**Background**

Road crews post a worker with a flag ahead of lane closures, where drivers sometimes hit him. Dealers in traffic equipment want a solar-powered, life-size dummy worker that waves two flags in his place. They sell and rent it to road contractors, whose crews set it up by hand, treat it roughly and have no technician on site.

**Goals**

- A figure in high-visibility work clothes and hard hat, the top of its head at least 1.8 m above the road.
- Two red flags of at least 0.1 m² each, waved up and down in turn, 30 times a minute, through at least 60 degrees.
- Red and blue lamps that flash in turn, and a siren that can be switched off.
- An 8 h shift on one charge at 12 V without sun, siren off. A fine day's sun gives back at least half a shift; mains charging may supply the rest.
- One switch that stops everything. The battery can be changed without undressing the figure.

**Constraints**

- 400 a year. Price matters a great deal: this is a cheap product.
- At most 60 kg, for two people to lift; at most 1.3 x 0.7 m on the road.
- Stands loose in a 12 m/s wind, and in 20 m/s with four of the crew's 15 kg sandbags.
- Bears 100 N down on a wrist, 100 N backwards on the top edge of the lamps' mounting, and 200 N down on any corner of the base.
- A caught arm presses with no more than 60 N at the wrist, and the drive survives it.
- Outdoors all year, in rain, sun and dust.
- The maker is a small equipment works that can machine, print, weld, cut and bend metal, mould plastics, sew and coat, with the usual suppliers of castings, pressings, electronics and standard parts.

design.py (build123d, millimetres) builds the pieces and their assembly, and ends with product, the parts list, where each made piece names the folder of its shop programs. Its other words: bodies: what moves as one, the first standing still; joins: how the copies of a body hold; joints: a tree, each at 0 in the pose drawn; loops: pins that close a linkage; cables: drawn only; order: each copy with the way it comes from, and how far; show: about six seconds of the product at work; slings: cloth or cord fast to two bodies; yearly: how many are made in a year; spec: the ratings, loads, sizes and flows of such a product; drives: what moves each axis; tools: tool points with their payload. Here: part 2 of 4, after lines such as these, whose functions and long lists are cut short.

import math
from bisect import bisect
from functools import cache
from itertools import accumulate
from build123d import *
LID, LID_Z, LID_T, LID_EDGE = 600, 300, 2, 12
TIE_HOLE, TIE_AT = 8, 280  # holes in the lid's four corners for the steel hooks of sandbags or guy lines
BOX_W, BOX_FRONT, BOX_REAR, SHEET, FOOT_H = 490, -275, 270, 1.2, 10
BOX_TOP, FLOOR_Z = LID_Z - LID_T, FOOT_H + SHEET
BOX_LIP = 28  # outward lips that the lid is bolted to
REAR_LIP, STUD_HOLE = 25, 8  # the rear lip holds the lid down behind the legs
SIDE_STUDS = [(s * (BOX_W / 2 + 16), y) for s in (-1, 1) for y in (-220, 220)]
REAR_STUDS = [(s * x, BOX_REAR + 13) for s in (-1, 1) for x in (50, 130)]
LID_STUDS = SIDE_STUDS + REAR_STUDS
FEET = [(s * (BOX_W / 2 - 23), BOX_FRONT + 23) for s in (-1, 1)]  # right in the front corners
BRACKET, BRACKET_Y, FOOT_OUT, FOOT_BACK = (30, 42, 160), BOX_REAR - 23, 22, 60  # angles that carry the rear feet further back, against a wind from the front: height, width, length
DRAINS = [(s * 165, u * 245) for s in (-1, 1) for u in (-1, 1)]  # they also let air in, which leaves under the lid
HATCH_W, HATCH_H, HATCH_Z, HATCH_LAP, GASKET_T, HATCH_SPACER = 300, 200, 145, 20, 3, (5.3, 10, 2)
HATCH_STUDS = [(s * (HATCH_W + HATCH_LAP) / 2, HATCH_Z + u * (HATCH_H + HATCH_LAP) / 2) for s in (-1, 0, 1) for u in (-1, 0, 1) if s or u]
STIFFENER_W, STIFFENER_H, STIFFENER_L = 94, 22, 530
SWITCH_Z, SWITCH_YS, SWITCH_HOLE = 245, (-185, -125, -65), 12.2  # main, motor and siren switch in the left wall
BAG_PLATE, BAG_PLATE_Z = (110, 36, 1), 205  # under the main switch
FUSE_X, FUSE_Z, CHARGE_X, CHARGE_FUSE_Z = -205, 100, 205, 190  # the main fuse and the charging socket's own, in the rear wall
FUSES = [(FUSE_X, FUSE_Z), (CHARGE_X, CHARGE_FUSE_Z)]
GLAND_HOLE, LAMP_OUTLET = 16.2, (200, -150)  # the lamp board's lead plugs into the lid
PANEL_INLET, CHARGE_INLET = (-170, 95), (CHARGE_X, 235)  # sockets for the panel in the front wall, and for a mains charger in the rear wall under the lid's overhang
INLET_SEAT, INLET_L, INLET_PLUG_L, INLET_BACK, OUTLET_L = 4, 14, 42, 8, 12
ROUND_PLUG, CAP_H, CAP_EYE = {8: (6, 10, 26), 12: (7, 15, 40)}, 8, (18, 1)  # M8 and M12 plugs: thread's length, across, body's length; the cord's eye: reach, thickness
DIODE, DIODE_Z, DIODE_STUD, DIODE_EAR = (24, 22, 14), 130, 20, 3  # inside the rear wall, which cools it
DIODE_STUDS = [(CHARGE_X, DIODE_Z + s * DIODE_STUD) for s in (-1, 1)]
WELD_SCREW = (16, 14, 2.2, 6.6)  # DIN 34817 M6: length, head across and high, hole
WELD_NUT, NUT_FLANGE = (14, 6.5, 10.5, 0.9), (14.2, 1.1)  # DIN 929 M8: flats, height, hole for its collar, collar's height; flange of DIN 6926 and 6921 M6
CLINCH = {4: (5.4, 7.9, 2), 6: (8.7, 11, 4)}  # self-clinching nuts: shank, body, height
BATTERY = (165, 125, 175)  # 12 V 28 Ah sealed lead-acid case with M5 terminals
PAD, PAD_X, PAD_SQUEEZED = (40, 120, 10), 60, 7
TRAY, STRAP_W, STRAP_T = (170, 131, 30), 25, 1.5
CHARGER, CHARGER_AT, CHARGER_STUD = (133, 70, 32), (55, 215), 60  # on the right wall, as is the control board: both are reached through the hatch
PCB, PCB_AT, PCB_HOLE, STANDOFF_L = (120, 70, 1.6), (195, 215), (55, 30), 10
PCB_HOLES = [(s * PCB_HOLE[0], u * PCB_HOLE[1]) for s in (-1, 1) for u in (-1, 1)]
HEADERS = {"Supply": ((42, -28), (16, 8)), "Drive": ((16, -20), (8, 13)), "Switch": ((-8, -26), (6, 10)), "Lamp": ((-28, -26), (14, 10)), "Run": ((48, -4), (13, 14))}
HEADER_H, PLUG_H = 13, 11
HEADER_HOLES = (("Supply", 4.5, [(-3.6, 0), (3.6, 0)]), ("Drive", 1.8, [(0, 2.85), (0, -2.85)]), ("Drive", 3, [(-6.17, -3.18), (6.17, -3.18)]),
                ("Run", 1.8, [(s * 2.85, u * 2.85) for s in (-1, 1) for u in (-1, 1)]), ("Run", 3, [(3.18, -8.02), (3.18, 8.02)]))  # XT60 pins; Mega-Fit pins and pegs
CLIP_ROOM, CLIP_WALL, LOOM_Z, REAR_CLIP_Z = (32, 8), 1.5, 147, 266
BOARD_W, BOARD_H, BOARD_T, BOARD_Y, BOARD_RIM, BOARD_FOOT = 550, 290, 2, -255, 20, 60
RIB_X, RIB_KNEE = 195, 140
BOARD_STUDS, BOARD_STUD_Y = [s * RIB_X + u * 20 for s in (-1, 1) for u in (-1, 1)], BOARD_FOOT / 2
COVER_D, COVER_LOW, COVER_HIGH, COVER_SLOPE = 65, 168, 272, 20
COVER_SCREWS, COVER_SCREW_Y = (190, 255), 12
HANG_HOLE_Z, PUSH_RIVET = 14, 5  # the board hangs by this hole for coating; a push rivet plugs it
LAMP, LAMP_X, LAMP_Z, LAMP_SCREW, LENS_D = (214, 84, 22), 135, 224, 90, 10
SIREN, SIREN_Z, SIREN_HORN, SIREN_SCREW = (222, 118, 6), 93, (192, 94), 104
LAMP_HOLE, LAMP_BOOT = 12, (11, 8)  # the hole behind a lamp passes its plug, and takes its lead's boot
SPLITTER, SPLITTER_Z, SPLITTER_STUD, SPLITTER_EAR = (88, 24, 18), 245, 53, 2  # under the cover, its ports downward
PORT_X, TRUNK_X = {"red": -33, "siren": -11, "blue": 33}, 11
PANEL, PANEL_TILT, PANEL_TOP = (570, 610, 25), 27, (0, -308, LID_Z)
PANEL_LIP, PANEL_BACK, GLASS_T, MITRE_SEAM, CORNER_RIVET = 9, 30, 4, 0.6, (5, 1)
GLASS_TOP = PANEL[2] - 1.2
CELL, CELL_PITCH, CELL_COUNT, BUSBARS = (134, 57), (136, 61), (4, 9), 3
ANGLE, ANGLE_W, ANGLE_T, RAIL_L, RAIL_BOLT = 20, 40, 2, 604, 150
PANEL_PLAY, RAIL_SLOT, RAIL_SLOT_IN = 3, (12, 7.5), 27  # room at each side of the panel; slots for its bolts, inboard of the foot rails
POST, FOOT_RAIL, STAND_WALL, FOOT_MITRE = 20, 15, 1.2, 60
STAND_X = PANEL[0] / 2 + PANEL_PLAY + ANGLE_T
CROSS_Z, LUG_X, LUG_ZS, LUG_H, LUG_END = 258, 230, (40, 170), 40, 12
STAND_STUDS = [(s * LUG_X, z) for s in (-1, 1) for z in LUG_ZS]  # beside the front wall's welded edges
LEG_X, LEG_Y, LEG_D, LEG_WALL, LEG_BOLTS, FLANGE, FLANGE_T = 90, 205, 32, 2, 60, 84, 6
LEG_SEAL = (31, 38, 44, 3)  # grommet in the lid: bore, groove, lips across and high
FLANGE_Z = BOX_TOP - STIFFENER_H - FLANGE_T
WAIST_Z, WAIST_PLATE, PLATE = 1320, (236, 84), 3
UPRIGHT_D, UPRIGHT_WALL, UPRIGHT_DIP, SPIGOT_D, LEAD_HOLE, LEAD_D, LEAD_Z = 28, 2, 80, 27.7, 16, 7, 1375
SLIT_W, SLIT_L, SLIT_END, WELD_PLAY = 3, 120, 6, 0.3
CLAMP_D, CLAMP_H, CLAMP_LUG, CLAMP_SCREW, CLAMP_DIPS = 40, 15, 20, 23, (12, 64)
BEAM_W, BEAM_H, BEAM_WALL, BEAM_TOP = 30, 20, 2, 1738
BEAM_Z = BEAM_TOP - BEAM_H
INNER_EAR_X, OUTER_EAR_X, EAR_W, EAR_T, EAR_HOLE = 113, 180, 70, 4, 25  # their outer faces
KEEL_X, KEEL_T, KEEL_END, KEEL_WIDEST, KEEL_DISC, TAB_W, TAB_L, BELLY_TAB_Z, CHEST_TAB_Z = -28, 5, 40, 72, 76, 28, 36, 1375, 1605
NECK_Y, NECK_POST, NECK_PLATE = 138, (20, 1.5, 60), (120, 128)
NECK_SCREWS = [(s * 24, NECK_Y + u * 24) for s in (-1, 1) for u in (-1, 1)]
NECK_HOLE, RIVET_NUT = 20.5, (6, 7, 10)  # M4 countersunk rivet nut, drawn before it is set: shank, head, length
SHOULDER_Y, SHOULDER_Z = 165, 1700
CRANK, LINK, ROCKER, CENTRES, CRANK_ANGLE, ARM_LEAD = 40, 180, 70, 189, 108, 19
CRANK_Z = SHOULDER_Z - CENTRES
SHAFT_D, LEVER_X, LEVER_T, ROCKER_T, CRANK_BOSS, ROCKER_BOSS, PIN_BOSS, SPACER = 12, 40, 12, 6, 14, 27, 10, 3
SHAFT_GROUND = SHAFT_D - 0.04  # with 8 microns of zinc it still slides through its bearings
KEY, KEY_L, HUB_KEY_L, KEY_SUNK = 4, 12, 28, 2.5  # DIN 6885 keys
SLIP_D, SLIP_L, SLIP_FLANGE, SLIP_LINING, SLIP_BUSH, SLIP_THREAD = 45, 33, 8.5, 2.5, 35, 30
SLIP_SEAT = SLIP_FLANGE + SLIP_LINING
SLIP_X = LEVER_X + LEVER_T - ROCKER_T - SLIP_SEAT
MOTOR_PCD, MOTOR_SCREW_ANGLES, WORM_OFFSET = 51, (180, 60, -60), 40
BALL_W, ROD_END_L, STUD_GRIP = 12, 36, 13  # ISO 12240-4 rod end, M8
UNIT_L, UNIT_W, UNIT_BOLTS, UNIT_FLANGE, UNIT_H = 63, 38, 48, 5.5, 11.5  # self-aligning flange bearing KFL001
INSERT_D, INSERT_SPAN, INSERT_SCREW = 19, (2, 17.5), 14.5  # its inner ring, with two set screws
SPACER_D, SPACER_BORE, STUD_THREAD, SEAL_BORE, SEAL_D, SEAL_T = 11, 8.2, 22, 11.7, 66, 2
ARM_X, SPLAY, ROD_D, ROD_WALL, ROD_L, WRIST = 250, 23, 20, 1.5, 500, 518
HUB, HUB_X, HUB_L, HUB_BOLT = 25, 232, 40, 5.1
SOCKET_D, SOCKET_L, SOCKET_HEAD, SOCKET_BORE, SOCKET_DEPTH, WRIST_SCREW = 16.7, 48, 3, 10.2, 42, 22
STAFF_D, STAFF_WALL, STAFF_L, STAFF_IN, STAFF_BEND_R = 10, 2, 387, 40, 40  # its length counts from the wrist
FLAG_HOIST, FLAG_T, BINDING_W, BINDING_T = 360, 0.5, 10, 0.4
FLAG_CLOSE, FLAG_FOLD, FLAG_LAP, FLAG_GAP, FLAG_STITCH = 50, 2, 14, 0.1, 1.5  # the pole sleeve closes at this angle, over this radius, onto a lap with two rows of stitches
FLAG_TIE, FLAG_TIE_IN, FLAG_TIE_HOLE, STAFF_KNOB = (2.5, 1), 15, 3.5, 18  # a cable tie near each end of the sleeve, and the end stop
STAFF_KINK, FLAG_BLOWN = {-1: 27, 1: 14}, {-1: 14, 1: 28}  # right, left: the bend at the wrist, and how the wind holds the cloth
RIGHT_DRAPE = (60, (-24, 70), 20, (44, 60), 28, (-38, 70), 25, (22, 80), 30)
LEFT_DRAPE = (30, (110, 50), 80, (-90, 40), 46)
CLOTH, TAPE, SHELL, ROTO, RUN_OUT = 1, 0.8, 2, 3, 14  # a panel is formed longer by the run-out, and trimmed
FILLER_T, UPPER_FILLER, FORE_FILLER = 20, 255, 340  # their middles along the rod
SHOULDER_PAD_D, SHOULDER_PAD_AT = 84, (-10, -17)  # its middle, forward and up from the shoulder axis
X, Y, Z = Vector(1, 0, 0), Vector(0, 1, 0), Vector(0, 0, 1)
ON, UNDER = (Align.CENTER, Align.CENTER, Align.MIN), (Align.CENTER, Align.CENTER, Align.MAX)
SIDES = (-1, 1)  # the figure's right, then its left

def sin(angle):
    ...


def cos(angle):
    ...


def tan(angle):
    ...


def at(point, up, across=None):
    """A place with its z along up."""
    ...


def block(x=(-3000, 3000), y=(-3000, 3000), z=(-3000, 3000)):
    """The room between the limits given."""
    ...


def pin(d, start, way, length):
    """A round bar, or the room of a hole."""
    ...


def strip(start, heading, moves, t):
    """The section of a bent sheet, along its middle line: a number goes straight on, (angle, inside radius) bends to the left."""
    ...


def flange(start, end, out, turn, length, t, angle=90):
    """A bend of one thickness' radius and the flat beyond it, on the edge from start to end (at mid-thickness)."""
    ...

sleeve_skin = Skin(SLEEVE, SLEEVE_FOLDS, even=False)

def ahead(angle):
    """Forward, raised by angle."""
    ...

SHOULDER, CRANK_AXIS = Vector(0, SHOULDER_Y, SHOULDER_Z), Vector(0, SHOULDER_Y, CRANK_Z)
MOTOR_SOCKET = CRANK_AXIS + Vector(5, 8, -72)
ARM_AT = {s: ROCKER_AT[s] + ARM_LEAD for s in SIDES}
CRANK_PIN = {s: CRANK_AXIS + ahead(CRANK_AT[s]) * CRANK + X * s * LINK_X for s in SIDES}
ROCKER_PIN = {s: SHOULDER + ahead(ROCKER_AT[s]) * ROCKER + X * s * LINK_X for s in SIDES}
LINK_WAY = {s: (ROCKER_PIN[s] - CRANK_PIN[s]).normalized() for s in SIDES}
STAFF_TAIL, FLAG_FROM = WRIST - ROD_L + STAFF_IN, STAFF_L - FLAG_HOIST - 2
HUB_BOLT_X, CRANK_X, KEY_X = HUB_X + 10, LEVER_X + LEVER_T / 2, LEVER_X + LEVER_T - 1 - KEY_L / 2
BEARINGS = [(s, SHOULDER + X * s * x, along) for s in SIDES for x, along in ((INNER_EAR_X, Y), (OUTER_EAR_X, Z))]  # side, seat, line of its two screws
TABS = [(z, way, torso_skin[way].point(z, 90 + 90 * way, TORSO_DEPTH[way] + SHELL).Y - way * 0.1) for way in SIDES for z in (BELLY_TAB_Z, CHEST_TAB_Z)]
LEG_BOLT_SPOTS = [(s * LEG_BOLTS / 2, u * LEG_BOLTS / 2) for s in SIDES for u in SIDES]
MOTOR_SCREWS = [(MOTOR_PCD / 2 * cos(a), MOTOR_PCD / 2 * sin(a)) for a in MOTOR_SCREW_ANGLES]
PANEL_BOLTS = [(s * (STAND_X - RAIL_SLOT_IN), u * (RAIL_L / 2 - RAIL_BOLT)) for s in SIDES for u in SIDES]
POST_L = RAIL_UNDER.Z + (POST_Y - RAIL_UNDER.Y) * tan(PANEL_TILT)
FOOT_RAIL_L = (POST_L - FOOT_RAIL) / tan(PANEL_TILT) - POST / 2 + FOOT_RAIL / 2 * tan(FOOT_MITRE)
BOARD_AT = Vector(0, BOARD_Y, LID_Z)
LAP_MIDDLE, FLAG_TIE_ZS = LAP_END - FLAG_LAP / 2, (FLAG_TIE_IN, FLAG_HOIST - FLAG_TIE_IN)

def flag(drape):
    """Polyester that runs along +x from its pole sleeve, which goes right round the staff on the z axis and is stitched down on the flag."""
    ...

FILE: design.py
def make_flag_tie():
    # Through the doubled lap and round the sleeve, which it draws tight on the staff
    (w, t), r = FLAG_TIE, STAFF_D / 2 + FLAG_T
    with BuildPart() as p:
        with BuildSketch():
            for grow, mode in ((t, Mode.ADD), (0, Mode.SUBTRACT)):
                leaves, x = ((r + grow) * sin(FLAG_CLOSE), (r + grow) * cos(FLAG_CLOSE)), LAP_MIDDLE - t / 2 + grow
                with BuildLine():
                    ThreePointArc(leaves, (-r - grow, 0), (0, -r - grow))
                    Polyline((0, -r - grow), (x, -r - grow), (x, 2 * FLAG_T + FLAG_GAP - r + grow), leaves)
                make_face(mode=mode)
        extrude(amount=w / 2, both=True)
        with Locations((LAP_MIDDLE / 2, -r - 2 * t)):
            Box(w + 2 * t, 4 * t, w + 2 * t)  # head
    return p.part


def make_right_flag():
    return flag(RIGHT_DRAPE)


def make_left_flag():
    return flag(LEFT_DRAPE)


def filler(along):
    """Foam that fills the left sleeve's section, square to the arm rod, and is pushed onto the rod through a slit."""
    far = along + FILLER_T / 2

    def rim(angle):
        z = far
        for _ in range(8):
            p = sleeve_skin.point(z, angle, CLOTH / 2)
            z = (far - (p.X - ARM_X) * sin(SPLAY)) / cos(SPLAY)
        return round((p.X - ARM_X) * cos(SPLAY) - z * sin(SPLAY), 1), round(p.Y, 1)

    with BuildPart() as p:
        with BuildSketch():
            with BuildLine():
                for angle in range(-150, 150, 30):
                    ThreePointArc(rim(angle), rim(angle + 15), rim(angle + 30))
                Line(rim(150), rim(-150))
            make_face()
            Circle(ROD_D / 2, mode=Mode.SUBTRACT)
        extrude(amount=FILLER_T / 2, both=True)
    return p.part


def make_shoulder_pad():
    # Foam that rounds the hub and carries the sleeve's head; x is forward, and it is notched for hub, rod and nut
    with BuildPart() as p:
        with BuildSketch():
            with Locations(SHOULDER_PAD_AT):
                Circle(SHOULDER_PAD_D / 2)
            with Locations((-HUB / 2, -HUB / 2)):
                Rectangle(SHOULDER_PAD_D, SHOULDER_PAD_D, align=(Align.MIN, Align.MIN), mode=Mode.SUBTRACT)
            Rectangle(14, 2 * HUB, mode=Mode.SUBTRACT)
        extrude(amount=FILLER_T / 2, both=True)
    return p.part


def make_upper_arm_filler():
    return filler(UPPER_FILLER)


def make_forearm_filler():
    return filler(FORE_FILLER)


# ---------------------------------------------------------------- battery box, lid and lamp board
def bore(plane, spots, d, depth=10):
    """Holes of d through a sheet that lies in plane."""
    add([pin(d, plane.from_local_coords((*spot, -depth / 2)), plane.z_dir, depth) for spot in spots], mode=Mode.SUBTRACT)


def make_tub():
    t, length = SHEET, BOX_REAR - BOX_FRONT - 2 * SHEET
    wall, floor = BOX_TOP - FOOT_H - 4 * t, BOX_W - 4 * t
    with BuildPart() as p:
        section = strip((-BOX_W / 2 - BOX_LIP, BOX_TOP - t / 2), 0, [BOX_LIP - t, (-90, t), wall, (90, t), floor, (90, t), wall, (-90, t), BOX_LIP - t], t)
        extrude(Plane.XZ.offset(-BOX_FRONT - t) * section, length, dir=Y)
        bore(Plane.XY.offset(BOX_TOP), SIDE_STUDS, STUD_HOLE)
        bore(Plane.XY.offset(FOOT_H), FEET, 9)
        bore(Plane.XY.offset(FOOT_H), DRAINS, 6)
        bore(Plane.YZ.offset(BOX_W / 2), [(y, SWITCH_Z) for y in SWITCH_YS], SWITCH_HOLE)
        bore(Plane.YZ.offset(-BOX_W / 2), [(CHARGER_AT[0] + s * CHARGER_STUD, CHARGER_AT[1]) for s in SIDES], 4)
        bore(Plane.YZ.offset(-BOX_W / 2), [(PCB_AT[0] + y, PCB_AT[1] + z) for y, z in PCB_HOLES], 4.2)
    return p.part


def make_foot_bracket():
    # A folded angle, its heel on the z axis, welded to the box's side. Holed at both ends, it fits either side
    (h, w, length), t = BRACKET, PLATE
    with BuildPart() as p:
        extrude(strip((t / 2, h), -90, [h - 2 * t, (90, t), w - 2 * t], t), length / 2, dir=Z, both=True)
        bore(Plane.XZ, [(FOOT_OUT, s * FOOT_BACK) for s in SIDES], 9)
    return p.part


def wall_outline(top):
    with BuildSketch() as s:
        with Locations((0, FOOT_H)):
            Rectangle(BOX_W, top - FOOT_H, align=(Align.CENTER, Align.MIN))
        fillet(s.vertices().group_by(Axis.Y)[0], 2 * SHEET)
    return s.sketch


def make_front_wall():
    with BuildPart() as p:
        extrude(wall_outline(BOX_TOP), SHEET)
        bore(Plane.XY, [PANEL_INLET], GLAND_HOLE)
        bore(Plane.XY, STAND_STUDS, WELD_SCREW[3])
    return p.part


def make_rear_wall():
    t, top = SHEET, BOX_TOP - 2 * SHEET
    with BuildPart() as p:
        extrude(wall_outline(top), t)
        add(flange((-BOX_W / 2, top, t / 2), (BOX_W / 2, top, t / 2), Y, -Z, REAR_LIP - t, t))
        with BuildSketch(), Locations((0, HATCH_Z)):
            RectangleRounded(HATCH_W, HATCH_H, 10)
        extrude(amount=t, mode=Mode.SUBTRACT)
        bore(Plane.XY, HATCH_STUDS, 5)
        bore(Plane.XY, FUSES, SWITCH_HOLE)
        bore(Plane.XY, DIODE_STUDS, 4)
        bore(Plane.XY, [CHARGE_INLET], GLAND_HOLE)
        bore(Plane.XZ.offset(-BOX_TOP), [(x, BOX_REAR - y) for x, y in REAR_STUDS], STUD_HOLE)
    return p.part


def make_hatch():
    with BuildPart() as p:
        with BuildSketch(), Locations((0, HATCH_Z)):
            RectangleRounded(HATCH_W + 2 * HATCH_LAP, HATCH_H + 2 * HATCH_LAP, 10)
        extrude(amount=SHEET)
        bore(Plane.XY, HATCH_STUDS, 6)
    return p.part


def make_hatch_gasket():
    # Closed-cell sponge, drawn as cut; the hatch squeezes it by a third, down to the spacers that its holes grip
    with BuildPart() as p:
        with BuildSketch(), Locations((0, HATCH_Z)):
            RectangleRounded(HATCH_W + 2 * HATCH_LAP, HATCH_H + 2 * HATCH_LAP, 10)
            RectangleRounded(HATCH_W, HATCH_H, 10, mode=Mode.SUBTRACT)
        extrude(amount=GASKET_T)
        bore(Plane.XY, HATCH_STUDS, HATCH_SPACER[1] - 0.4)
    return p.part


def tray(w, h, t):
    """The flat middle of a folded sheet that is w by h outside, with its corners notched for the bends."""
    with BuildSketch() as s:
        Rectangle(w - 4 * t, h - 6 * t)
        Rectangle(w - 6 * t, h - 4 * t)
    return s.sketch


def make_lid():
    t = LID_T
    with BuildPart() as p:
        extrude(tray(LID, LID, t), t)
        for out in (X, Y, -X, -Y):
            middle, along = out * (LID / 2 - 2 * t) + Z * t / 2, out.cross(Z) * (LID / 2 - 3 * t)
            add(flange(middle - along, middle + along, out, -Z, LID_EDGE - 2 * t, t))
        bore(Plane.XY, [(s * LEG_X, LEG_Y) for s in SIDES], LEG_SEAL[1])
        bore(Plane.XY, [(s * TIE_AT, u * TIE_AT) for s in SIDES for u in SIDES], TIE_HOLE)
        bore(Plane.XY, LID_STUDS + [(x, BOARD_Y + BOARD_STUD_Y) for x in BOARD_STUDS], 6)
        bore(Plane.XY, [LAMP_OUTLET], GLAND_HOLE)
    return p.part


def make_stiffener():
    t = LID_T
    with BuildPart() as p:
        section = strip((-(STIFFENER_W - t) / 2, STIFFENER_H), -90, [STIFFENER_H - 2 * t, (90, t), STIFFENER_W - 4 * t, (90, t), STIFFENER_H - 2 * t], t)
        extrude(Plane.XZ.offset(STIFFENER_L / 2) * section, STIFFENER_L, dir=Y)
        bore(Plane.XY, [(0, LEG_Y)], LEG_D + 8)
        bore(Plane.XY, [(x, LEG_Y + y) for x, y in LEG_BOLT_SPOTS], WELD_NUT[2])
    return p.part


def make_battery_pad():
    # Sponge, drawn as cut; the strap draws the battery down on it
    with BuildPart() as p:
        with BuildSketch():
            RectangleRounded(*PAD[:2], 5)
        extrude(amount=PAD[2])
    return p.part


def make_battery_tray():
    # Spot welded in the middle of the floor, where the battery's weight steadies the figure; slotted for the strap
    (w, l, h), t = TRAY, SHEET
    with BuildPart() as p:
        extrude(tray(w, l, t), t)
        for out, half, other in ((X, w / 2, l / 2), (-X, w / 2, l / 2), (Y, l / 2, w / 2), (-Y, l / 2, w / 2)):
            middle, along = out * (half - 2 * t) + Z * t / 2, out.cross(Z) * (other - 3 * t)
            add(flange(middle - along, middle + along, out, Z, h - 2 * t, t))
        with Locations((0, 0, t + PAD_SQUEEZED - STRAP_T / 2)):
            Box(STRAP_W + 0.6, l + 2, 2 * STRAP_T, mode=Mode.SUBTRACT)
    return p.part


def make_battery_strap():
    # Through the tray and round the battery; its cam buckle faces the hatch
    y, rim, high = TRAY[1] / 2, TRAY[2] - SHEET - PAD_SQUEEZED, BATTERY[2]
    with BuildPart() as p:
        for grow, mode in ((STRAP_T, Mode.ADD), (0, Mode.SUBTRACT)):
            rear = [(y + grow, -grow), (y + grow, rim), (BATTERY[1] / 2 + grow, high + grow)]
            with BuildSketch(Plane.YZ):
                Polygon(*rear, *[(-u, v) for u, v in rear[::-1]], align=None)
            extrude(amount=STRAP_W / 2, both=True, mode=mode)
        add(block((-16, 16), (y - 1, y + 10), (high - 70, high - 30)))
    return p.part


def make_lamp_board():
    t = BOARD_T
    face = Plane((0, 0, 0), X, -Y)
    with BuildPart() as p:
        extrude(face * Pos(0, BOARD_H / 2) * tray(BOARD_W, BOARD_H, t), t, dir=Y)
        for out, half, other, depth in ((X, BOARD_W / 2, BOARD_H / 2, BOARD_RIM), (-X, BOARD_W / 2, BOARD_H / 2, BOARD_RIM), (Z, BOARD_H / 2, BOARD_W / 2, BOARD_RIM), (-Z, BOARD_H / 2, BOARD_W / 2, BOARD_FOOT)):
            middle, along = Vector(0, t / 2, BOARD_H / 2) + out * (half - 2 * t), out.cross(Y) * (other - 3 * t)
            add(flange(middle - along, middle + along, out, Y, depth - 2 * t, t))
        with BuildSketch(face), Locations((0, SIREN_Z)):
            RectangleRounded(*SIREN_HORN, 25)
        extrude(amount=2 * t, both=True, mode=Mode.SUBTRACT)
        bore(face, [(s * SIREN_SCREW, SIREN_Z) for s in SIDES] + [(s * LAMP_X + u * LAMP_SCREW, LAMP_Z) for s in SIDES for u in SIDES], 4.5)
        bore(face, [(s * LAMP_X, LAMP_Z) for s in SIDES], LAMP_HOLE)
        bore(face, [(s * SPLITTER_STUD, SPLITTER_Z) for s in SIDES], 4)
        bore(face, [(0, HANG_HOLE_Z)], PUSH_RIVET)
        bore(Plane.XY, [(x, BOARD_STUD_Y) for x in BOARD_STUDS], STUD_HOLE)
        for s in SIDES:
            bore(Plane.YZ.offset(s * BOARD_W / 2), [(COVER_SCREW_Y, z) for z in COVER_SCREWS], CLINCH[4][0])
    return p.part


def make_board_rib():
    # Stands behind the lamp board between two of its studs, from the foot to the top rim; its corners clear the bends
    t, c, top = BOARD_T, 2 * BOARD_T, BOARD_H - BOARD_T
    with BuildPart() as p:
        with BuildSketch():
            Polygon((t + c, t), (BOARD_FOOT, t), (BOARD_FOOT, t + 2 * c), (BOARD_RIM - 2, RIB_KNEE), (BOARD_RIM - 2, top), (t + c, top), (t, top - c), (t, t + c), align=None)
        extrude(amount=PLATE)
    return p.part


def make_lamp_cover():
    # Open underneath, where the leads come down
    t, width, height, middle = SHEET, BOARD_W + 2 * SHEET + 0.2, COVER_HIGH - COVER_LOW, (COVER_HIGH + COVER_LOW) / 2
    y, edge = COVER_D - t / 2, width / 2 - 2 * t
    roof = (COVER_D - BOARD_RIM - 2 * t) / cos(COVER_SLOPE)
    with BuildPart() as p:
        with BuildSketch(Plane((0, COVER_D, middle), X, -Y)):
            with Locations((0, -t)):
                Rectangle(2 * edge, height - 2 * t)
            Rectangle(2 * edge - 2 * t, height)
        extrude(amount=t)
        add(flange((-edge + t, y, COVER_HIGH), (edge - t, y, COVER_HIGH), Z, -Y, roof, t, 90 - COVER_SLOPE))
        for s in SIDES:
            add(flange((s * edge, y, COVER_LOW), (s * edge, y, COVER_HIGH - 2 * t), X * s, -Y, 1, t))
            with BuildSketch(Plane.YZ.offset(s * (width - t) / 2)):
                Polygon((COVER_D - 2 * t, COVER_LOW), (COVER_D - 2 * t, COVER_HIGH - 2 * t), (COVER_D - 8, COVER_HIGH + 2), (BOARD_RIM, BOARD_H - 2), (4, BOARD_H - 2), (4, COVER_LOW), align=None)
            extrude(amount=t / 2, both=True)
            bore(Plane.YZ.offset(s * width / 2), [(COVER_SCREW_Y, z) for z in COVER_SCREWS], 4.5)
    return p.part


# ---------------------------------------------------------------- panel stand
def sawn(section, length, start=0, end=0):
    """A length of stock along z, its ends mitred: they rise by tan(angle) times x."""
    with BuildPart() as p:
        extrude(Pos(0, 0, -60) * section, length + 120, dir=Z)
        split(bisect_by=Plane((0, 0, 0), z_dir=(-sin(start), 0, cos(start))), keep=Keep.TOP)
        split(bisect_by=Plane((0, 0, length), z_dir=(-sin(end), 0, cos(end))), keep=Keep.BOTTOM)
    return p.part


def square_tube(size, wall):
    with BuildSketch() as s:
        RectangleRounded(size, size, 2 * wall)
        RectangleRounded(size - 2 * wall, size - 2 * wall, wall, mode=Mode.SUBTRACT)
    return s.sketch


def round_tube(d, wall):
    with BuildSketch() as s:
        Circle(d / 2)
        Circle(d / 2 - wall, mode=Mode.SUBTRACT)
    return s.sketch


def make_slope_rail():
    # A folded angle, its heel on the z axis. The panel lies in it with room to spare, and is bolted from below.
    t = ANGLE_T
    with BuildPart() as p:
        extrude(strip((t / 2, ANGLE), -90, [ANGLE - 2 * t, (90, t), ANGLE_W - 2 * t], t), RAIL_L / 2, dir=Z, both=True)
        with BuildSketch(Plane.XZ), Locations(*[(RAIL_SLOT_IN, y) for _, y in PANEL_BOLTS[:2]]):
            SlotOverall(*RAIL_SLOT)
        extrude(amount=t, both=True, mode=Mode.SUBTRACT)
    return p.part


def make_stand_post():
    return sawn(square_tube(POST, STAND_WALL), POST_L, end=PANEL_TILT)


def make_foot_rail():
    return sawn(square_tube(FOOT_RAIL, STAND_WALL), FOOT_RAIL_L, end=-FOOT_MITRE)


def make_cross_rail():
    with BuildPart() as p:
        extrude(square_tube(POST, STAND_WALL), STAND_X - 4, both=True)
    return p.part


def make_stand_lug():
    # Welded to a post's inner face, which is x = 0; its foot lies on the front wall, over a weld screw whose head backs it
    t, stud = PLATE, STAND_X - POST - LUG_X
    with BuildPart() as p:
        extrude(Plane.XZ * strip((t / 2, 2 * POST - 5), -90, [2 * POST - 5 - 2 * t, (90, t), stud + LUG_END - 2 * t], t), LUG_H / 2, dir=Y, both=True)
        bore(Plane.XY, [(stud, 0)], STUD_HOLE)
    return p.part


# ---------------------------------------------------------------- legs and chest frame
def make_leg_flange():
    with BuildPart() as p:
        with BuildSketch():
            RectangleRounded(FLANGE, FLANGE, 10)
            Circle((LEG_D + WELD_PLAY) / 2, mode=Mode.SUBTRACT)  # pilots the leg tube
            with Locations(*LEG_BOLT_SPOTS):
                Circle(4.5, mode=Mode.SUBTRACT)
        extrude(amount=FLANGE_T)
    return p.part


LEG_L = WAIST_Z - FLANGE_Z
UPRIGHT_L = BEAM_Z - WAIST_Z + UPRIGHT_DIP


def make_leg_tube():
    # Drawn tube EN 10305-2. Its top is slit, so that two clamps shut it on the upright's spigot.
    with BuildPart() as p:
        extrude(round_tube(LEG_D, LEG_WALL), LEG_L)
        add(block((-SLIT_W / 2, SLIT_W / 2), (0, LEG_D), (LEG_L - SLIT_L, LEG_L)), mode=Mode.SUBTRACT)
        add(pin(SLIT_END, (0, 0, LEG_L - SLIT_L), Y, LEG_D), mode=Mode.SUBTRACT)
    return p.part


SPIGOT = [(SPIGOT_D / 2 - 1, 0), (SPIGOT_D / 2, 4), (SPIGOT_D / 2, UPRIGHT_DIP), (UPRIGHT_D / 2, UPRIGHT_DIP + 1)]


def make_upright():
    # Its foot is turned to a spigot with a tapered lead-in. The side hole lets the motor's lead out, and passes its plug.
    r = UPRIGHT_D / 2
    with BuildPart() as p:
        add(turned((r - UPRIGHT_WALL, 0), *SPIGOT, (r, UPRIGHT_L), (r - UPRIGHT_WALL, UPRIGHT_L)))
        add(pin(LEAD_HOLE, (0, 0, UPRIGHT_DIP + LEAD_Z - WAIST_Z), -X, LEG_D), mode=Mode.SUBTRACT)
    return p.part


def make_leg_clamp():
    with BuildPart() as p:
        Cylinder(CLAMP_D / 2, CLAMP_H)
        with Locations((0, CLAMP_SCREW)):
            Box(CLAMP_LUG, 13, CLAMP_H)
            Box(SLIT_W, CLAMP_D, CLAMP_H, mode=Mode.SUBTRACT)
        Cylinder(LEG_D / 2, CLAMP_H, mode=Mode.SUBTRACT)
        add([pin(d, (0, CLAMP_SCREW, 0), way, CLAMP_LUG) for d, way in ((6.6, X), (6, -X))], mode=Mode.SUBTRACT)
    return p.part


def make_waist_plate():
    with BuildPart() as p:
        with BuildSketch():
            with Locations((0, LEG_Y + 25 - WAIST_PLATE[1] / 2)):
                RectangleRounded(*WAIST_PLATE, 20)
            with Locations(*[(s * LEG_X, LEG_Y) for s in SIDES]):
                Circle((UPRIGHT_D + WELD_PLAY) / 2, mode=Mode.SUBTRACT)
        extrude(amount=PLATE)
    return p.part


def make_shoulder_beam():
    with BuildPart() as p:
        with BuildSketch():
            RectangleRounded(BEAM_W, BEAM_H, 2 * BEAM_WALL)
            RectangleRounded(BEAM_W - 2 * BEAM_WALL, BEAM_H - 2 * BEAM_WALL, BEAM_WALL, mode=Mode.SUBTRACT)
        extrude(amount=OUTER_EAR_X, both=True)
    return p.part


def make_bearing_ear():
    # Notched to the beam's front and underside; the shoulder axis is its origin
    # Two of its four holes take clinch nuts; through an outer ear's other two a driver reaches the inner bearing's screws
    r, near, far, low, high = EAR_W / 2, LEG_Y - BEAM_W / 2 - SHOULDER_Y, LEG_Y + BEAM_W / 2 - SHOULDER_Y, BEAM_Z - SHOULDER_Z, BEAM_TOP - SHOULDER_Z
    with BuildPart() as p:
        with BuildSketch() as s:
            Polygon((-r, -r), (r, -r), (far, 0), (far, low), (near, low), (near, high), (-r, high), align=None)
            fillet(s.vertices().group_by(Axis.X)[0] + s.vertices().group_by(Axis.Y)[0].sort_by(Axis.X)[-1:], 25)
        extrude(amount=EAR_T)
        bore(Plane.XY, [(0, 0)], EAR_HOLE)
        bore(Plane.XY, [(UNIT_BOLTS / 2 * cos(a), UNIT_BOLTS / 2 * sin(a)) for a in range(0, 360, 90)], CLINCH[6][0])
    return p.part


def make_neck_plate():
    with BuildPart() as p:
        with BuildSketch(), Locations((0, LEG_Y + BEAM_W / 2)):
            RectangleRounded(*NECK_PLATE, 15, align=(Align.CENTER, Align.MAX))
        extrude(amount=PLATE)
        bore(Plane.XY, NECK_SCREWS, 5)
        bore(Plane.XY, [(0, NECK_Y)], NECK_POST[0] + WELD_PLAY)
    return p.part


def make_neck_post():
    d, wall, length = NECK_POST
    with BuildPart() as p:
        extrude(round_tube(d, wall), length)
    return p.part

def make_motor_plate():
    # Stands on edge between waist plate and shoulder beam, widest at the motor; four tabs reach out to the torso's halves
    t, plane = KEEL_T, Plane.YZ.offset(KEEL_X - KEEL_T)
    edge = [(KEEL_END / 2, WAIST_Z + PLATE), (KEEL_WIDEST / 2, CRANK_Z - KEEL_DISC / 2), (KEEL_WIDEST / 2, CRANK_Z + KEEL_DISC / 2), (KEEL_END / 2, BEAM_Z)]
    with BuildPart() as p:
        with BuildSketch(plane):
            Polygon(*[(LEG_Y + y, z) for y, z in edge], *[(LEG_Y - y, z) for y, z in edge[::-1]], align=None)
            with Locations((SHOULDER_Y, CRANK_Z)):
                Circle(KEEL_DISC / 2)
            with Locations((SHOULDER_Y, SHOULDER_Z)):
                Circle(ROCKER_BOSS + 3, mode=Mode.SUBTRACT)  # the right rocker passes here onto its shaft
            for z, way, y in TABS:
                with Locations(((y - way * 2 * t + LEG_Y) / 2, z)):
                    Rectangle(abs(y - way * 2 * t - LEG_Y), TAB_W)
        extrude(amount=t)
        for z, way, y in TABS:
            x = KEEL_X - t / 2
            add(flange((x, y - way * 2 * t, z - TAB_W / 2), (x, y - way * 2 * t, z + TAB_W / 2), Y * way, X, TAB_L, t))
            add(pin(5, (0, y + way, z), -Y * way, t + 2), mode=Mode.SUBTRACT)
        bore(plane, [(SHOULDER_Y, CRANK_Z)], 28, 3 * t)
        bore(plane, [(SHOULDER_Y + y, CRANK_Z + z) for y, z in MOTOR_SCREWS], 6.6, 3 * t)
    return p.part


# ---------------------------------------------------------------- waving gear
def lever(length, boss, t, tip=PIN_BOSS, hole=8):
    """Along x from its boss to a hole in its tip, which in crank and rocker is tapped M8 for the rod end's bolt."""
    lean = math.degrees(math.asin((boss - tip) / length))
    a, b = (boss * sin(lean), boss * cos(lean)), (length + tip * sin(lean), tip * cos(lean))
    with BuildPart() as p:
        with BuildSketch():
            with BuildLine():
                Line(a, b)
                ThreePointArc(b, (length + tip, 0), (b[0], -b[1]))
                Line((b[0], -b[1]), (a[0], -a[1]))
                ThreePointArc((a[0], -a[1]), (-boss, 0), a)
            make_face()
        extrude(amount=t)
        with Locations((length, 0, t)):
            Hole(hole / 2)
    return p.part


KEYWAY_TO = SHAFT_D / 2 + 1.8


def make_crank():
    with BuildPart() as p:
        add(lever(CRANK, CRANK_BOSS, LEVER_T))
        with Locations((0, 0, LEVER_T)):
            CounterSinkHole(SHAFT_D / 2, SHAFT_D / 2 + 0.4, counter_sink_angle=90)
        add(block((0, KEYWAY_TO), (-KEY / 2, KEY / 2)), mode=Mode.SUBTRACT)
        add(pin(5, (0, 0, LEVER_T / 2), -X, 20), mode=Mode.SUBTRACT)  # M5 set screw
    return p.part


def make_rocker():
    # Rides on the slip hub's bush, between its linings
    with BuildPart() as p:
        add(lever(ROCKER, ROCKER_BOSS, ROCKER_T))
        Cylinder(SLIP_BUSH / 2 + 0.1, ROCKER_T, align=ON, mode=Mode.SUBTRACT)
    return p.part


def turned(*corners):
    """A piece turned about z from its corners (radius, z)."""
    with BuildPart() as p:
        with BuildSketch(Plane.XZ):
            Polygon(*corners, align=None)
        revolve(axis=Axis.Z)
    return p.part


STUD_L = LINK - 2 * (ROD_END_L - STUD_GRIP)


def make_link_rod():
    # Threaded M8 at both ends
    return turned((0, 0), (3.2, 0), (4, 0.8), (4, STUD_L - 0.8), (3.2, STUD_L), (0, STUD_L))


def make_ball_spacer():
    return make_ring(SPACER_BORE, SPACER_D, SPACER)


SHAFT_L = HUB_X + HUB_L - SLIP_X


def make_shoulder_shaft():
    r = SHAFT_GROUND / 2
    with BuildPart() as p:
        add(turned((0, 0), (r - 0.8, 0), (r, 0.8), (r, SHAFT_L - 0.8), (r - 0.8, SHAFT_L), (0, SHAFT_L)))
        add(pin(HUB_BOLT, (-SHAFT_D, 0, HUB_BOLT_X - SLIP_X), X, 2 * SHAFT_D), mode=Mode.SUBTRACT)
        add(make_hub_key(), mode=Mode.SUBTRACT)
    return p.part


def make_hub_key():
    # As it lies in the shoulder shaft
    with BuildPart() as p:
        with BuildSketch(Plane.YZ.offset(SHAFT_D / 2 - KEY_SUNK)), Locations((0, SLIP_L / 2)):
            SlotOverall(HUB_KEY_L, KEY, rotation=90)
        extrude(amount=KEY)
    return p.part


def make_slip_hub():
    # Flange, first lining, bush and threaded nose
    r, bush_end = SHAFT_D / 2, SLIP_SEAT + ROCKER_T - 0.5
    with BuildPart() as p:
        add(turned((r, 0), (SLIP_D / 2, 0), (SLIP_D / 2, SLIP_SEAT), (SLIP_BUSH / 2, SLIP_SEAT), (SLIP_BUSH / 2, bush_end), (SLIP_THREAD / 2, bush_end), (SLIP_THREAD / 2, SLIP_L),
                   (r + 0.5, SLIP_L), (r, SLIP_L - 0.5)))
        add(block((0, KEYWAY_TO), (-KEY / 2, KEY / 2)), mode=Mode.SUBTRACT)
        add(pin(5, (0, 0, SLIP_FLANGE / 2), -X, SLIP_D), mode=Mode.SUBTRACT)  # M5 set screw
    return p.part


SLIP_NUT = (8, SLIP_L - SLIP_SEAT - ROCKER_T)  # where its thread begins and ends


def make_slip_hub_nut():
    # Second lining, pressure plate, disc springs and the locked setting nut, drawn as one
    r, (start, end) = SLIP_THREAD / 2, SLIP_NUT
    with BuildPart() as p:
        add(turned((r + 0.5, 0), (SLIP_D / 2, 0), (SLIP_D / 2, 2 * SLIP_LINING), (r + 3, start), (r + 0.5, start)))
        add(make_nut(SLIP_THREAD, end - start, 41).moved(Pos(0, 0, start)))
    return p.part


def make_flange_bearing():
    # Housing and outer ring, which swivels in its spherical seat
    with BuildPart() as p:
        for turn in (0, 180):
            add(lever(UNIT_BOLTS / 2, UNIT_W / 2, UNIT_FLANGE, (UNIT_L - UNIT_BOLTS) / 2, 7).rotate(Axis.Z, turn))
        Cylinder(UNIT_W / 2 - 1, UNIT_H, align=ON)
        Cylinder(INSERT_D / 2 + 0.05, UNIT_H, align=ON, mode=Mode.SUBTRACT)
    return p.part


def make_bearing_inner_ring():
    low, high = INSERT_SPAN
    with BuildPart() as p:
        add(make_ring(SHAFT_D, INSERT_D, high - low).moved(Pos(0, 0, low)))
        add([pin(4, (0, 0, INSERT_SCREW), way, INSERT_D) for way in INSERT_SCREW_WAYS], mode=Mode.SUBTRACT)
    return p.part


INSERT_SCREW_WAYS = [Vector(cos(45), s * sin(45)) for s in SIDES]


# ---------------------------------------------------------------- arms
def make_arm_hub():
    with BuildPart() as p:
        Box(HUB, HUB, HUB_L, align=ON)
        add(turned((0, 0), (SHAFT_D / 2 + 0.5, 0), (SHAFT_D / 2, 0.5), (SHAFT_D / 2, HUB_L), (0, HUB_L)), mode=Mode.SUBTRACT)
        add(pin(HUB_BOLT, (-HUB, 0, HUB_BOLT_X - HUB_X), X, 2 * HUB), mode=Mode.SUBTRACT)
    return p.part


ROD_FROM = HUB / 2 / cos(SPLAY)


def make_arm_rod():
    with BuildPart() as p:
        add(sawn(round_tube(ROD_D, ROD_WALL), ROD_L - SOCKET_HEAD - ROD_FROM, start=SPLAY))
        add(pin(4.5, (0, -ROD_D, ROD_L - WRIST_SCREW - ROD_FROM), Y, 2 * ROD_D), mode=Mode.SUBTRACT)
    return p.part


def make_staff_socket():
    # Plugs the arm rod against the rain; its blind bore takes the staff
    r, bore_r = SOCKET_D / 2, SOCKET_BORE / 2
    with BuildPart() as p:
        add(turned((0, -SOCKET_L), (r - 0.5, -SOCKET_L), (r, 0.5 - SOCKET_L), (r, -SOCKET_HEAD), (ROD_D / 2, -SOCKET_HEAD), (ROD_D / 2, -0.5), (ROD_D / 2 - 0.5, 0),
                   (bore_r + 0.5, 0), (bore_r, -0.5), (bore_r, -SOCKET_DEPTH), (0, -SOCKET_DEPTH - bore_r * tan(20))))
        add(pin(4.5, (-ROD_D, 0, -WRIST_SCREW), X, 2 * ROD_D), mode=Mode.SUBTRACT)
    return p.part


def staff(kink):
    """Bent toward +x at the wrist, which is its origin. It bears a gale on the flag, and bends under a hard knock before the arm does."""
    with BuildPart() as p:
        with BuildLine(Plane.XZ) as path:
            FilletPolyline((0, -STAFF_TAIL), (0, 0), (STAFF_L * sin(kink), STAFF_L * cos(kink)), radius=STAFF_BEND_R)
        sweep(Pos(0, 0, -STAFF_TAIL) * round_tube(STAFF_D, STAFF_WALL), path.wire())
        add(pin(4.2, (-STAFF_D, 0, ROD_L - WRIST_SCREW - WRIST), X, 2 * STAFF_D), mode=Mode.SUBTRACT)
    return p.part


def make_right_staff():
    return staff(STAFF_KINK[-1])


def make_left_staff():
    return staff(STAFF_KINK[1])


def make_shaft_seal():
    # Rubber washer that turns with the shaft, just clear of the torso; it covers the slot there, and throws off what runs along the shaft
    return make_ring(SEAL_BORE, SEAL_D, SEAL_T)


def make_control_board():
    # Flashes the lamps in turn and sets the motor's speed; varnished, since the box is rainproof but vented
    with BuildPart() as p:
        with BuildSketch():
            Rectangle(*PCB[:2])
            with Locations(*PCB_HOLES):
                Circle(1.6, mode=Mode.SUBTRACT)
            for name, d, spots in HEADER_HOLES:
                with Locations(HEADERS[name][0]), Locations(*spots):
                    Circle(d / 2, mode=Mode.SUBTRACT)
        extrude(amount=PCB[2])
    return p.part


# ---------------------------------------------------------------- bought units
def make_solar_panel():
    # The frame with its glass laminate; the cells lie under the glass, and are drawn on it
    w, l, h = PANEL
    with BuildPart() as p:
        Box(w, l, h, align=ON)
        for inset, low, high in ((PANEL_BACK, 0, 2), (1.2, 1.5, GLASS_TOP - GLASS_T), (PANEL_LIP, GLASS_TOP, h)):
            add(block((inset - w / 2, w / 2 - inset), (inset - l / 2, l / 2 - inset), (low, high)), mode=Mode.SUBTRACT)
        with Locations(*[Location((s * (w - PANEL_LIP) / 2, u * (l - PANEL_LIP) / 2, h), (0, 0, s * u * 45)) for s in SIDES for u in SIDES]):  # mitred corners
            Box(2 * PANEL_LIP, MITRE_SEAM, 2 * MITRE_SEAM, mode=Mode.SUBTRACT)
        with Locations((0, 0, h)), GridLocations(w - 3 * PANEL_LIP, l - PANEL_LIP, 2, 2):  # rivets in the corner keys
            Cylinder(CORNER_RIVET[0] / 2, CORNER_RIVET[1], align=ON)
        with Locations(*PANEL_BOLTS):  # M6 rivet nuts
            Cylinder(4.5, 12, align=ON)
            Cylinder(3, 12, align=ON, mode=Mode.SUBTRACT)
    return p.part


def make_solar_cell():
    with BuildPart() as p:
        Box(*CELL, 0.6, align=ON)
        with GridLocations(CELL[0] / BUSBARS, 0, BUSBARS, 1):
            Box(1.5, CELL[1] - 3, 0.6, align=ON, mode=Mode.SUBTRACT)
    return p.part


def make_junction_box():
    with BuildPart() as p:
        Box(70, 60, 18, align=UNDER)
        fillet(p.edges().filter_by(Axis.Z), 6)
    return p.part


def make_lamp_body():
    w, h, d = LAMP
    with BuildPart() as p:
        with BuildSketch():
            RectangleRounded(w, h, 14)
        extrude(amount=8)
        with BuildSketch(Plane.XY.offset(8)):
            RectangleRounded(w - 6, h - 6, 12)
        extrude(amount=d - 8)
        fillet(p.edges().group_by(Axis.Z)[-1], 3)
        add([pin(4, (s * LAMP_SCREW, 0, 0), Z, 12) for s in SIDES], mode=Mode.SUBTRACT)
        Cylinder(LAMP_BOOT[0] / 2, LAMP_BOOT[1], align=UNDER)
    return p.part


def make_lamp_lens():
    with BuildPart() as p:
        with BuildSketch():
            RectangleRounded(LAMP[0] - 14, LAMP[1] - 14, 9)
        extrude(amount=LENS_D)
        fillet(p.edges().group_by(Axis.Z)[-1], 5)
        with Locations((0, 0, LENS_D + 6.4)), GridLocations(24, 20, 8, 3):  # a dimple over each LED
            Sphere(7, mode=Mode.SUBTRACT)
    return p.part


def make_siren():
    w, h, t = SIREN
    (hw, hh), deep = SIREN_HORN, 62
    with BuildPart() as p:
        with BuildSketch():
            RectangleRounded(w, h, 22)
        extrude(amount=t)
        fillet(p.edges().group_by(Axis.Z)[-1], 2)
        for wall, top, mode in ((0.5, 0, Mode.ADD), (3, t, Mode.SUBTRACT)):
            flare = [(top, hw + 3 * top, hh + 3 * top, 25), (-18, 0.68 * hw, 0.84 * hh, 30), (-40, 0.46 * hw, 0.76 * hh, 32), (-deep + wall, 0.37 * hw, 0.72 * hh, 33)]
            add(Solid.make_loft([Plane.XY.offset(z) * rounded_wire(a - 2 * wall, b - 2 * wall, r - wall) for z, a, b, r in flare]), mode=mode)
        add(turned((0, -deep - 32), (30, -deep - 32), (30, -deep + 2), (25, -deep + 2), (23, -12), (19, -2), (11, 4), (0, 6)))  # driver and reflector
        add([pin(4, (s * SIREN_SCREW, 0, 0), Z, t - 0.7) for s in SIDES], mode=Mode.SUBTRACT)
    return p.part


def rounded_wire(w, h, r):
    with BuildSketch() as s:
        RectangleRounded(w, h, r)
    return s.wire()


BATTERY_POSTS = [(s * 67, 48) for s in SIDES]  # toward the hatch


def make_battery():
    with BuildPart() as p:
        Box(*BATTERY, align=ON)
        fillet(p.edges().filter_by(Axis.Z), 4)
        with Locations(*[(x, y, BATTERY[2]) for x, y in BATTERY_POSTS]):
            Box(32, 30, 14, align=UNDER, mode=Mode.SUBTRACT)
            with Locations((0, 0, -14)):
                Cylinder(6, 12, align=ON)
    return p.part


def make_charge_controller():
    w, h, d = CHARGER
    with BuildPart() as p:
        Box(w, h, 3, align=ON)
        Box(w - 26, h, d, align=ON)
        fillet(p.edges().group_by(Axis.Z)[-1], 3)
        add([pin(4.5, (s * CHARGER_STUD, 0, 0), Z, 3) for s in SIDES], mode=Mode.SUBTRACT)
    return p.part


def make_switch():
    with BuildPart() as p:
        Box(28, 16, 20, align=UNDER)
        Cylinder(6, 10, align=ON)
    return p.part


def make_switch_boot():
    with BuildPart() as p:
        add(hexagon(17, 5))
        add(turned((0, 5), (7.5, 5), (7, 11), (4, 15), (3.5, 26), (2, 28), (0, 28)))
        Cylinder(6, 10, align=ON, mode=Mode.SUBTRACT)
    return p.part


def make_bag_plate():
    # Asks for the sandbags; its print isn't drawn
    with BuildPart() as p:
        with BuildSketch():
            RectangleRounded(*BAG_PLATE[:2], 4)
        extrude(amount=BAG_PLATE[2])
    return p.part


def make_fuse_holder():
    return turned((0, -36), (5, -36), (5, -10), (6, -10), (6, 0), (9, 0), (9, 3), (7, 3), (7, 13), (0, 13))


def make_inlet():
    # M12 connector with pins, IEC 61076-2, with an M16 x 1.5 thread through the wall
    with BuildPart() as p:
        add(turned((0, -INLET_BACK), (8, -INLET_BACK), (8, 0), (6, 0), (6, INLET_L), (0, INLET_L)))
        add(hexagon(19, INLET_SEAT))
    return p.part


def make_inlet_plug():
    return turned((6, 0), (9, 0), (9, 13), (7.5, 13), (7.5, 32), (4.5, INLET_PLUG_L), (0, INLET_PLUG_L), (0, INLET_L - INLET_SEAT + 1), (6, INLET_L - INLET_SEAT + 1))


PORT_DEPTH = {d: nose + 1 for d, (nose, _, _) in ROUND_PLUG.items()}


def make_outlet():
    # M12 connector with sunk female contacts, IEC 61076-2. It comes through the wall from inside, its lead already on it, and seals on its flange.
    with BuildPart() as p:
        add(turned((0, -INLET_BACK), (7, -INLET_BACK), (7, 0), (8, 0), (8, OUTLET_L), (0, OUTLET_L)))
        add(hexagon(19, INLET_SEAT).moved(Pos(0, 0, -INLET_SEAT)))
        add(pin(12, (0, 0, OUTLET_L), -Z, PORT_DEPTH[12]), mode=Mode.SUBTRACT)
    return p.part


@cache
def make_round_plug(d):
    # Moulded onto its lead, IEC 61076-2; its pins and their key aren't drawn
    nose, across, length = ROUND_PLUG[d]
    return turned((0, -nose), (d / 2 - 0.5, -nose), (d / 2, 0.5 - nose), (d / 2, 0), (across / 2, 0), (across / 2, length - 8), (across / 2 - 2, length), (0, length))


def make_inlet_cap():
    nose = ROUND_PLUG[12][0]
    return turned((0, -nose), (5.5, -nose), (6, 0.5 - nose), (6, 0), (8, 0), (8, CAP_H), (0, CAP_H))


def make_cap_eye():
    # Holds the cap's cord under the socket's nut
    reach, t = CAP_EYE
    with BuildPart() as p:
        add(lever(reach, 11, t, 4, 3))
        Cylinder(GLAND_HOLE / 2, t, align=ON, mode=Mode.SUBTRACT)
    return p.part


def potted(size, stud, ear):
    """A potted unit with an ear for an M4 stud at each end."""
    with BuildPart() as p:
        Box(*size, align=ON)
        fillet(p.edges().group_by(Axis.Z)[-1], 2)
        Box(2 * stud + 14, size[1], ear, align=ON)
        bore(Plane.XY, [(s * stud, 0) for s in SIDES], 4.5)
    return p.part


def make_blocking_diode():
    return potted(DIODE, DIODE_STUD, DIODE_EAR)


PORT_MOUTHS = [Vector(x, SPLITTER[1] / 2, SPLITTER[2] / 2) for x in PORT_X.values()]


def make_splitter():
    with BuildPart() as p:
        add(potted(SPLITTER, SPLITTER_STUD, SPLITTER_EAR))
        add([pin(8, mouth, -Y, PORT_DEPTH[8]) for mouth in PORT_MOUTHS], mode=Mode.SUBTRACT)
    return p.part


def plug_nose(size, under=0):
    """The part of a plug inside its socket; two cut corners key it."""
    with BuildPart() as p:
        with Locations((0, 0, HEADER_H)):
            Box(size[0] - 2 - under, size[1] - 2 - under, HEADER_H - 3, align=UNDER)
        chamfer(p.edges().filter_by(Axis.Z).group_by(Axis.X)[0], 1.5)
    return p.part


def make_header(name):
    size = HEADERS[name][1]
    with BuildPart() as p:
        Box(*size, HEADER_H, align=ON)
        add(plug_nose(size, 0.06), mode=Mode.SUBTRACT)
    return p.part


def make_header_plug(name):
    size = HEADERS[name][1]
    with BuildPart() as p:
        add(plug_nose(size))
        with Locations((0, 0, HEADER_H)):
            Box(*size, PLUG_H, align=ON)
    return p.part


def make_grommet():
    # Slit, and seated round the lead in the upright's side hole, a lip on each side of the wall
    with BuildPart() as p:
        add(pin(LEAD_HOLE + 4, (-5.5, 0, 0), -X, 10.5))
        add(Solid.extrude(Pos(0, 0, -20) * round_tube(UPRIGHT_D, UPRIGHT_WALL).face(), Z * 40), mode=Mode.SUBTRACT)
        add(pin(LEAD_HOLE, (-5.5, 0, 0), -X, 10.5))
        add(pin(LEAD_D, (0, 0, 0), -X, 20), mode=Mode.SUBTRACT)
        add(pin(UPRIGHT_D - 2 * UPRIGHT_WALL - 3, (0, 0, -20), Z, 40), mode=Mode.SUBTRACT)
    return p.part


def make_leg_seal():
    # Open grommet, drawn with its free bore; the leg tube squeezes its wall by a seventh
    bore_d, groove, lips, high = LEG_SEAL
    half = [(bore_d / 2, LID_T / 2 + high), (lips / 2, LID_T / 2 + high), (lips / 2, LID_T / 2), (groove / 2, LID_T / 2)]
    return turned(*half, *[(r, -z) for r, z in half[::-1]])


def make_cable_clip():
    # The cables run along x
    w, h = CLIP_ROOM
    with BuildPart() as p:
        Box(16, w + 2 * CLIP_WALL, h + 2 * CLIP_WALL, align=ON)
        add(block(y=(-w / 2, w / 2), z=(CLIP_WALL, CLIP_WALL + h)), mode=Mode.SUBTRACT)
    return p.part


def make_staff_plug():
    # Its head is wider than the flag's sleeve can open; its ribs are drawn as one oversize shank
    with BuildPart() as p:
        Cylinder(STAFF_KNOB / 2, 4, align=ON)
        fillet(p.edges().sort_by(Axis.Z)[-1], 3)
        Cylinder(STAFF_D / 2 - STAFF_WALL + 0.2, 14, align=UNDER)
    return p.part


def make_foot():
    return turned((0, -FOOT_H), (17, -FOOT_H), (20, 0), (4, 0), (4, 12), (0, 12))


def make_gearmotor_case():
    # Wiper-type worm gearmotor, its output axis along x; three M6 bosses on a 51 mm circle
    with BuildPart() as p:
        add(pin(84, (-20, 0, 0), X, 40))
        fillet(p.edges().filter_by(GeomType.CIRCLE), 5)
        add(pin(26, (-36, 0, 0), X, 72))
        add([pin(14, (KEEL_X, y, z), X, 10) for y, z in MOTOR_SCREWS])
        add(pin(30, (5, -WORM_OFFSET, -52), Z, 92))  # worm
        add(turned((0, -155), (20, -155), (31, -148), (31, -56), (24, -46), (0, -46)).moved(Pos(5, -WORM_OFFSET, 0)))  # motor
        add(block((-7, 17), (-WORM_OFFSET + 25, 16), (-82, -62)))  # keyed socket
        add(make_motor_plug(0.06).moved(at(MOTOR_SOCKET - CRANK_AXIS, Y, X)), mode=Mode.SUBTRACT)
        add(pin(SHAFT_D + 0.1, (-40, 0, 0), X, 80), mode=Mode.SUBTRACT)
        add(pin(60.2, (-10.1, 0, 0), X, 20.2), mode=Mode.SUBTRACT)
        add([pin(6, (KEEL_X, y, z), X, 13) for y, z in MOTOR_SCREWS], mode=Mode.SUBTRACT)
    return p.part


def make_gearmotor_shaft():
    # Along z, with its worm wheel; the keyways face opposite ways
    r, end = SHAFT_D / 2, LEVER_X + LEVER_T
    with BuildPart() as p:
        add(turned((0, -end), (r - 0.5, -end), (r, 0.5 - end), (r, -10), (30, -10), (30, 10), (r, 10), (r, end - 0.5), (r - 0.5, end), (0, end)))
        with Locations(*[(-s * (r - KEY_SUNK + KEY / 2), 0, s * KEY_X) for s in SIDES]):
            Box(KEY, KEY, KEY_L, mode=Mode.SUBTRACT)
    return p.part


def make_motor_plug(under=0):
    # Round and sealed; a flat keys it
    with BuildPart() as p:
        Cylinder(7 - under / 2, 20, align=ON)
        add(block(y=(5.5, 8)), mode=Mode.SUBTRACT)
    return p.part


def make_key():
    with BuildPart() as p:
        Box(KEY, KEY, KEY_L)
    return p.part


def make_rod_end_eye():
    # The bolt runs along z, the shank along x
    with BuildPart() as p:
        Cylinder(12, 9)
        add(turned((0, 10), (4.5, 10), (6.25, 16), (6.25, ROD_END_L - 5), (7.5, ROD_END_L - 5), (7.5, ROD_END_L), (0, ROD_END_L)).rotate(Axis.Y, 90))
        Sphere(7.97, mode=Mode.SUBTRACT)
        add(pin(8, (ROD_END_L, 0, 0), -X, 17), mode=Mode.SUBTRACT)
    return p.part


def make_rod_end_ball():
    with BuildPart() as p:
        Sphere(7.93)
        Box(20, 20, BALL_W, mode=Mode.INTERSECT)
        Cylinder(4.02, 20, mode=Mode.SUBTRACT)
    return p.part


def make_ring(bore_d, outside, width):
    return turned((bore_d / 2, 0), (outside / 2, 0), (outside / 2, width), (bore_d / 2, width))


# ---------------------------------------------------------------- fasteners, to their standards' sizes
def hexagon(flats, height):
    with BuildPart() as p:
        with BuildSketch():
            RegularPolygon(flats / 2, 6, major_radius=False)
        extrude(amount=height)
    return p.part


HEX = {4: (7, 2.8, 3.2), 5: (8, 3.5, 4.7), 6: (10, 4, 5.2), 8: (13, 5.3, 6.8)}  # across flats, head, nut
ROUND_HEAD = {"cap": {4: (7, 4), 5: (8.5, 5), 6: (10, 6)}, "button": {5: (9.5, 2.75), 6: (10.5, 3.3)}, "pan": {3: (5.6, 2.4), 4: (8, 3.1)}}


@cache
def make_screw(head, d, length):
    with BuildPart() as p:
        add(turned((0, -length), (d / 2 - 0.5, -length), (d / 2, 0.5 - length), (d / 2, 0), (0, 0)))
        if head == "hex":
            add(hexagon(*HEX[d][:2]))
        else:
            across, high = ROUND_HEAD[head][d]
            Cylinder(across / 2, high, align=ON)
            fillet(p.edges().group_by(Axis.Z)[-1], 0.5 if head == "cap" else 0.6 * high)
            add(hexagon(0.6 * d, 0.5 * high).moved(Pos(0, 0, 0.5 * high)), mode=Mode.SUBTRACT)
    return p.part


@cache
def make_nut(d, height=None, flats=None, insert=0):
    flats, height = flats or HEX[d][0], height or HEX[d][2]
    with BuildPart() as p:
        add(hexagon(flats, height))
        Cylinder(0.46 * flats, height + insert, align=ON)
        Cylinder(d / 2, height + insert, align=ON, mode=Mode.SUBTRACT)
    return p.part


def make_flange_nut():
    with BuildPart() as p:
        add(make_nut(6, 6, insert=3))
        add(make_ring(6, *NUT_FLANGE))
    return p.part


def make_flange_bolt():
    with BuildPart() as p:
        add(make_screw("hex", 6, 12))
        add(hexagon(HEX[6][0], 6.5))
        Cylinder(NUT_FLANGE[0] / 2, NUT_FLANGE[1], align=ON)
    return p.part


def make_weld_nut():
    flats, high, hole, collar = WELD_NUT
    with BuildPart() as p:
        add(make_nut(8, high, flats))
        add(make_ring(8.8, hole - 0.1, collar).moved(Pos(0, 0, -collar)))
    return p.part


def make_weld_screw():
    # Projection welded inside the front wall. Its head is wider than the lug's hole, so the wall is only squeezed between the two.
    length, across, high, _ = WELD_SCREW
    return turned((0, -length), (2.5, -length), (3, 0.5 - length), (3, 0), (across / 2, 0), (across / 2, high), (0, high))


@cache
def make_clinch_nut(d):
    shank, across, high = CLINCH[d]
    return turned((d / 2, -0.9), (shank / 2, -0.9), (shank / 2, 0), (across / 2, 0), (across / 2, high), (d / 2, high))


@cache
def make_stud(d, length):
    return turned((0, 0), (d / 2, 0), (d / 2, length - 0.5), (d / 2 - 0.5, length), (0, length))


def make_rivet_nut():
    shank, head, length = RIVET_NUT
    return turned((2, 0), (head / 2, 0), (shank / 2, (head - shank) / 2), (shank / 2, length), (2, length))


@cache
def make_set_screw(d, length):
    return turned((0, -length), (d / 2 - 0.6, -length), (d / 2, 0.6 - length), (d / 2, 0), (0, 0))


# ---------------------------------------------------------------- assembly
def wall_place(y):
    """For what is drawn flat in x and z, and stands in front of y."""
    return at((0, y, 0), -Y, X)


INSIDE_FRONT, INSIDE_REAR, INSIDE_RIGHT, HATCH_Y = BOX_FRONT + SHEET, BOX_REAR - SHEET, SHEET - BOX_W / 2, BOX_REAR + HATCH_SPACER[2] + SHEET
LEGS = [Vector(s * LEG_X, LEG_Y, 0) for s in SIDES]
LEG_BOLT_AT = [leg + Vector(x, y) for leg in LEGS for x, y in LEG_BOLT_SPOTS]
CLAMPS = [(s, leg + Z * (WAIST_Z - dip)) for s, leg in zip(SIDES, LEGS) for dip in CLAMP_DIPS]
COVER_SCREW_AT = [(s, BOARD_AT + Vector(s * BOARD_W / 2, COVER_SCREW_Y, z)) for s in SIDES for z in COVER_SCREWS]
PCB_PLACE = at((STANDOFF_L - BOX_W / 2, *PCB_AT), X, Y)
HEADER_PLACE = {name: PCB_PLACE * Location((*spot, PCB[2])) for name, (spot, _) in HEADERS.items()}
UNDER_LID, LID_CLIP_Y = BOX_TOP - STIFFENER_H, 70
CLIPS = [*(at((INSIDE_RIGHT, y, LOOM_Z), X, Y) for y in (-20, -200)), *(at((s * 100, INSIDE_FRONT, LOOM_Z), Y, X) for s in SIDES), at((0, INSIDE_REAR, REAR_CLIP_Z), -Y, X),
         at((LEG_X, LAMP_OUTLET[1], UNDER_LID), -Z, X), at((-LEG_X, LID_CLIP_Y, UNDER_LID), -Z, Y)]
FRONT_INLET, REAR_INLET = Vector(PANEL_INLET[0], BOX_FRONT, PANEL_INLET[1]), Vector(CHARGE_INLET[0], BOX_REAR, CHARGE_INLET[1])
LID_OUTLET, DIODE_AT = Vector(*LAMP_OUTLET, BOX_TOP), Vector(CHARGE_X, INSIDE_REAR, DIODE_Z)
LINK_ENDS = [(s, place[s], way * LINK_WAY[s]) for place, way in ((CRANK_PIN, 1), (ROCKER_PIN, -1)) for s in SIDES]  # side, pin, the way to the other pin
BEARING_SCREWS = [(s, spot + along * u * UNIT_BOLTS / 2) for s, spot, along in BEARINGS for u in SIDES]
INSERTS = [at(spot, X * s, ahead(ARM_AT[s])) for s, spot, _ in BEARINGS]
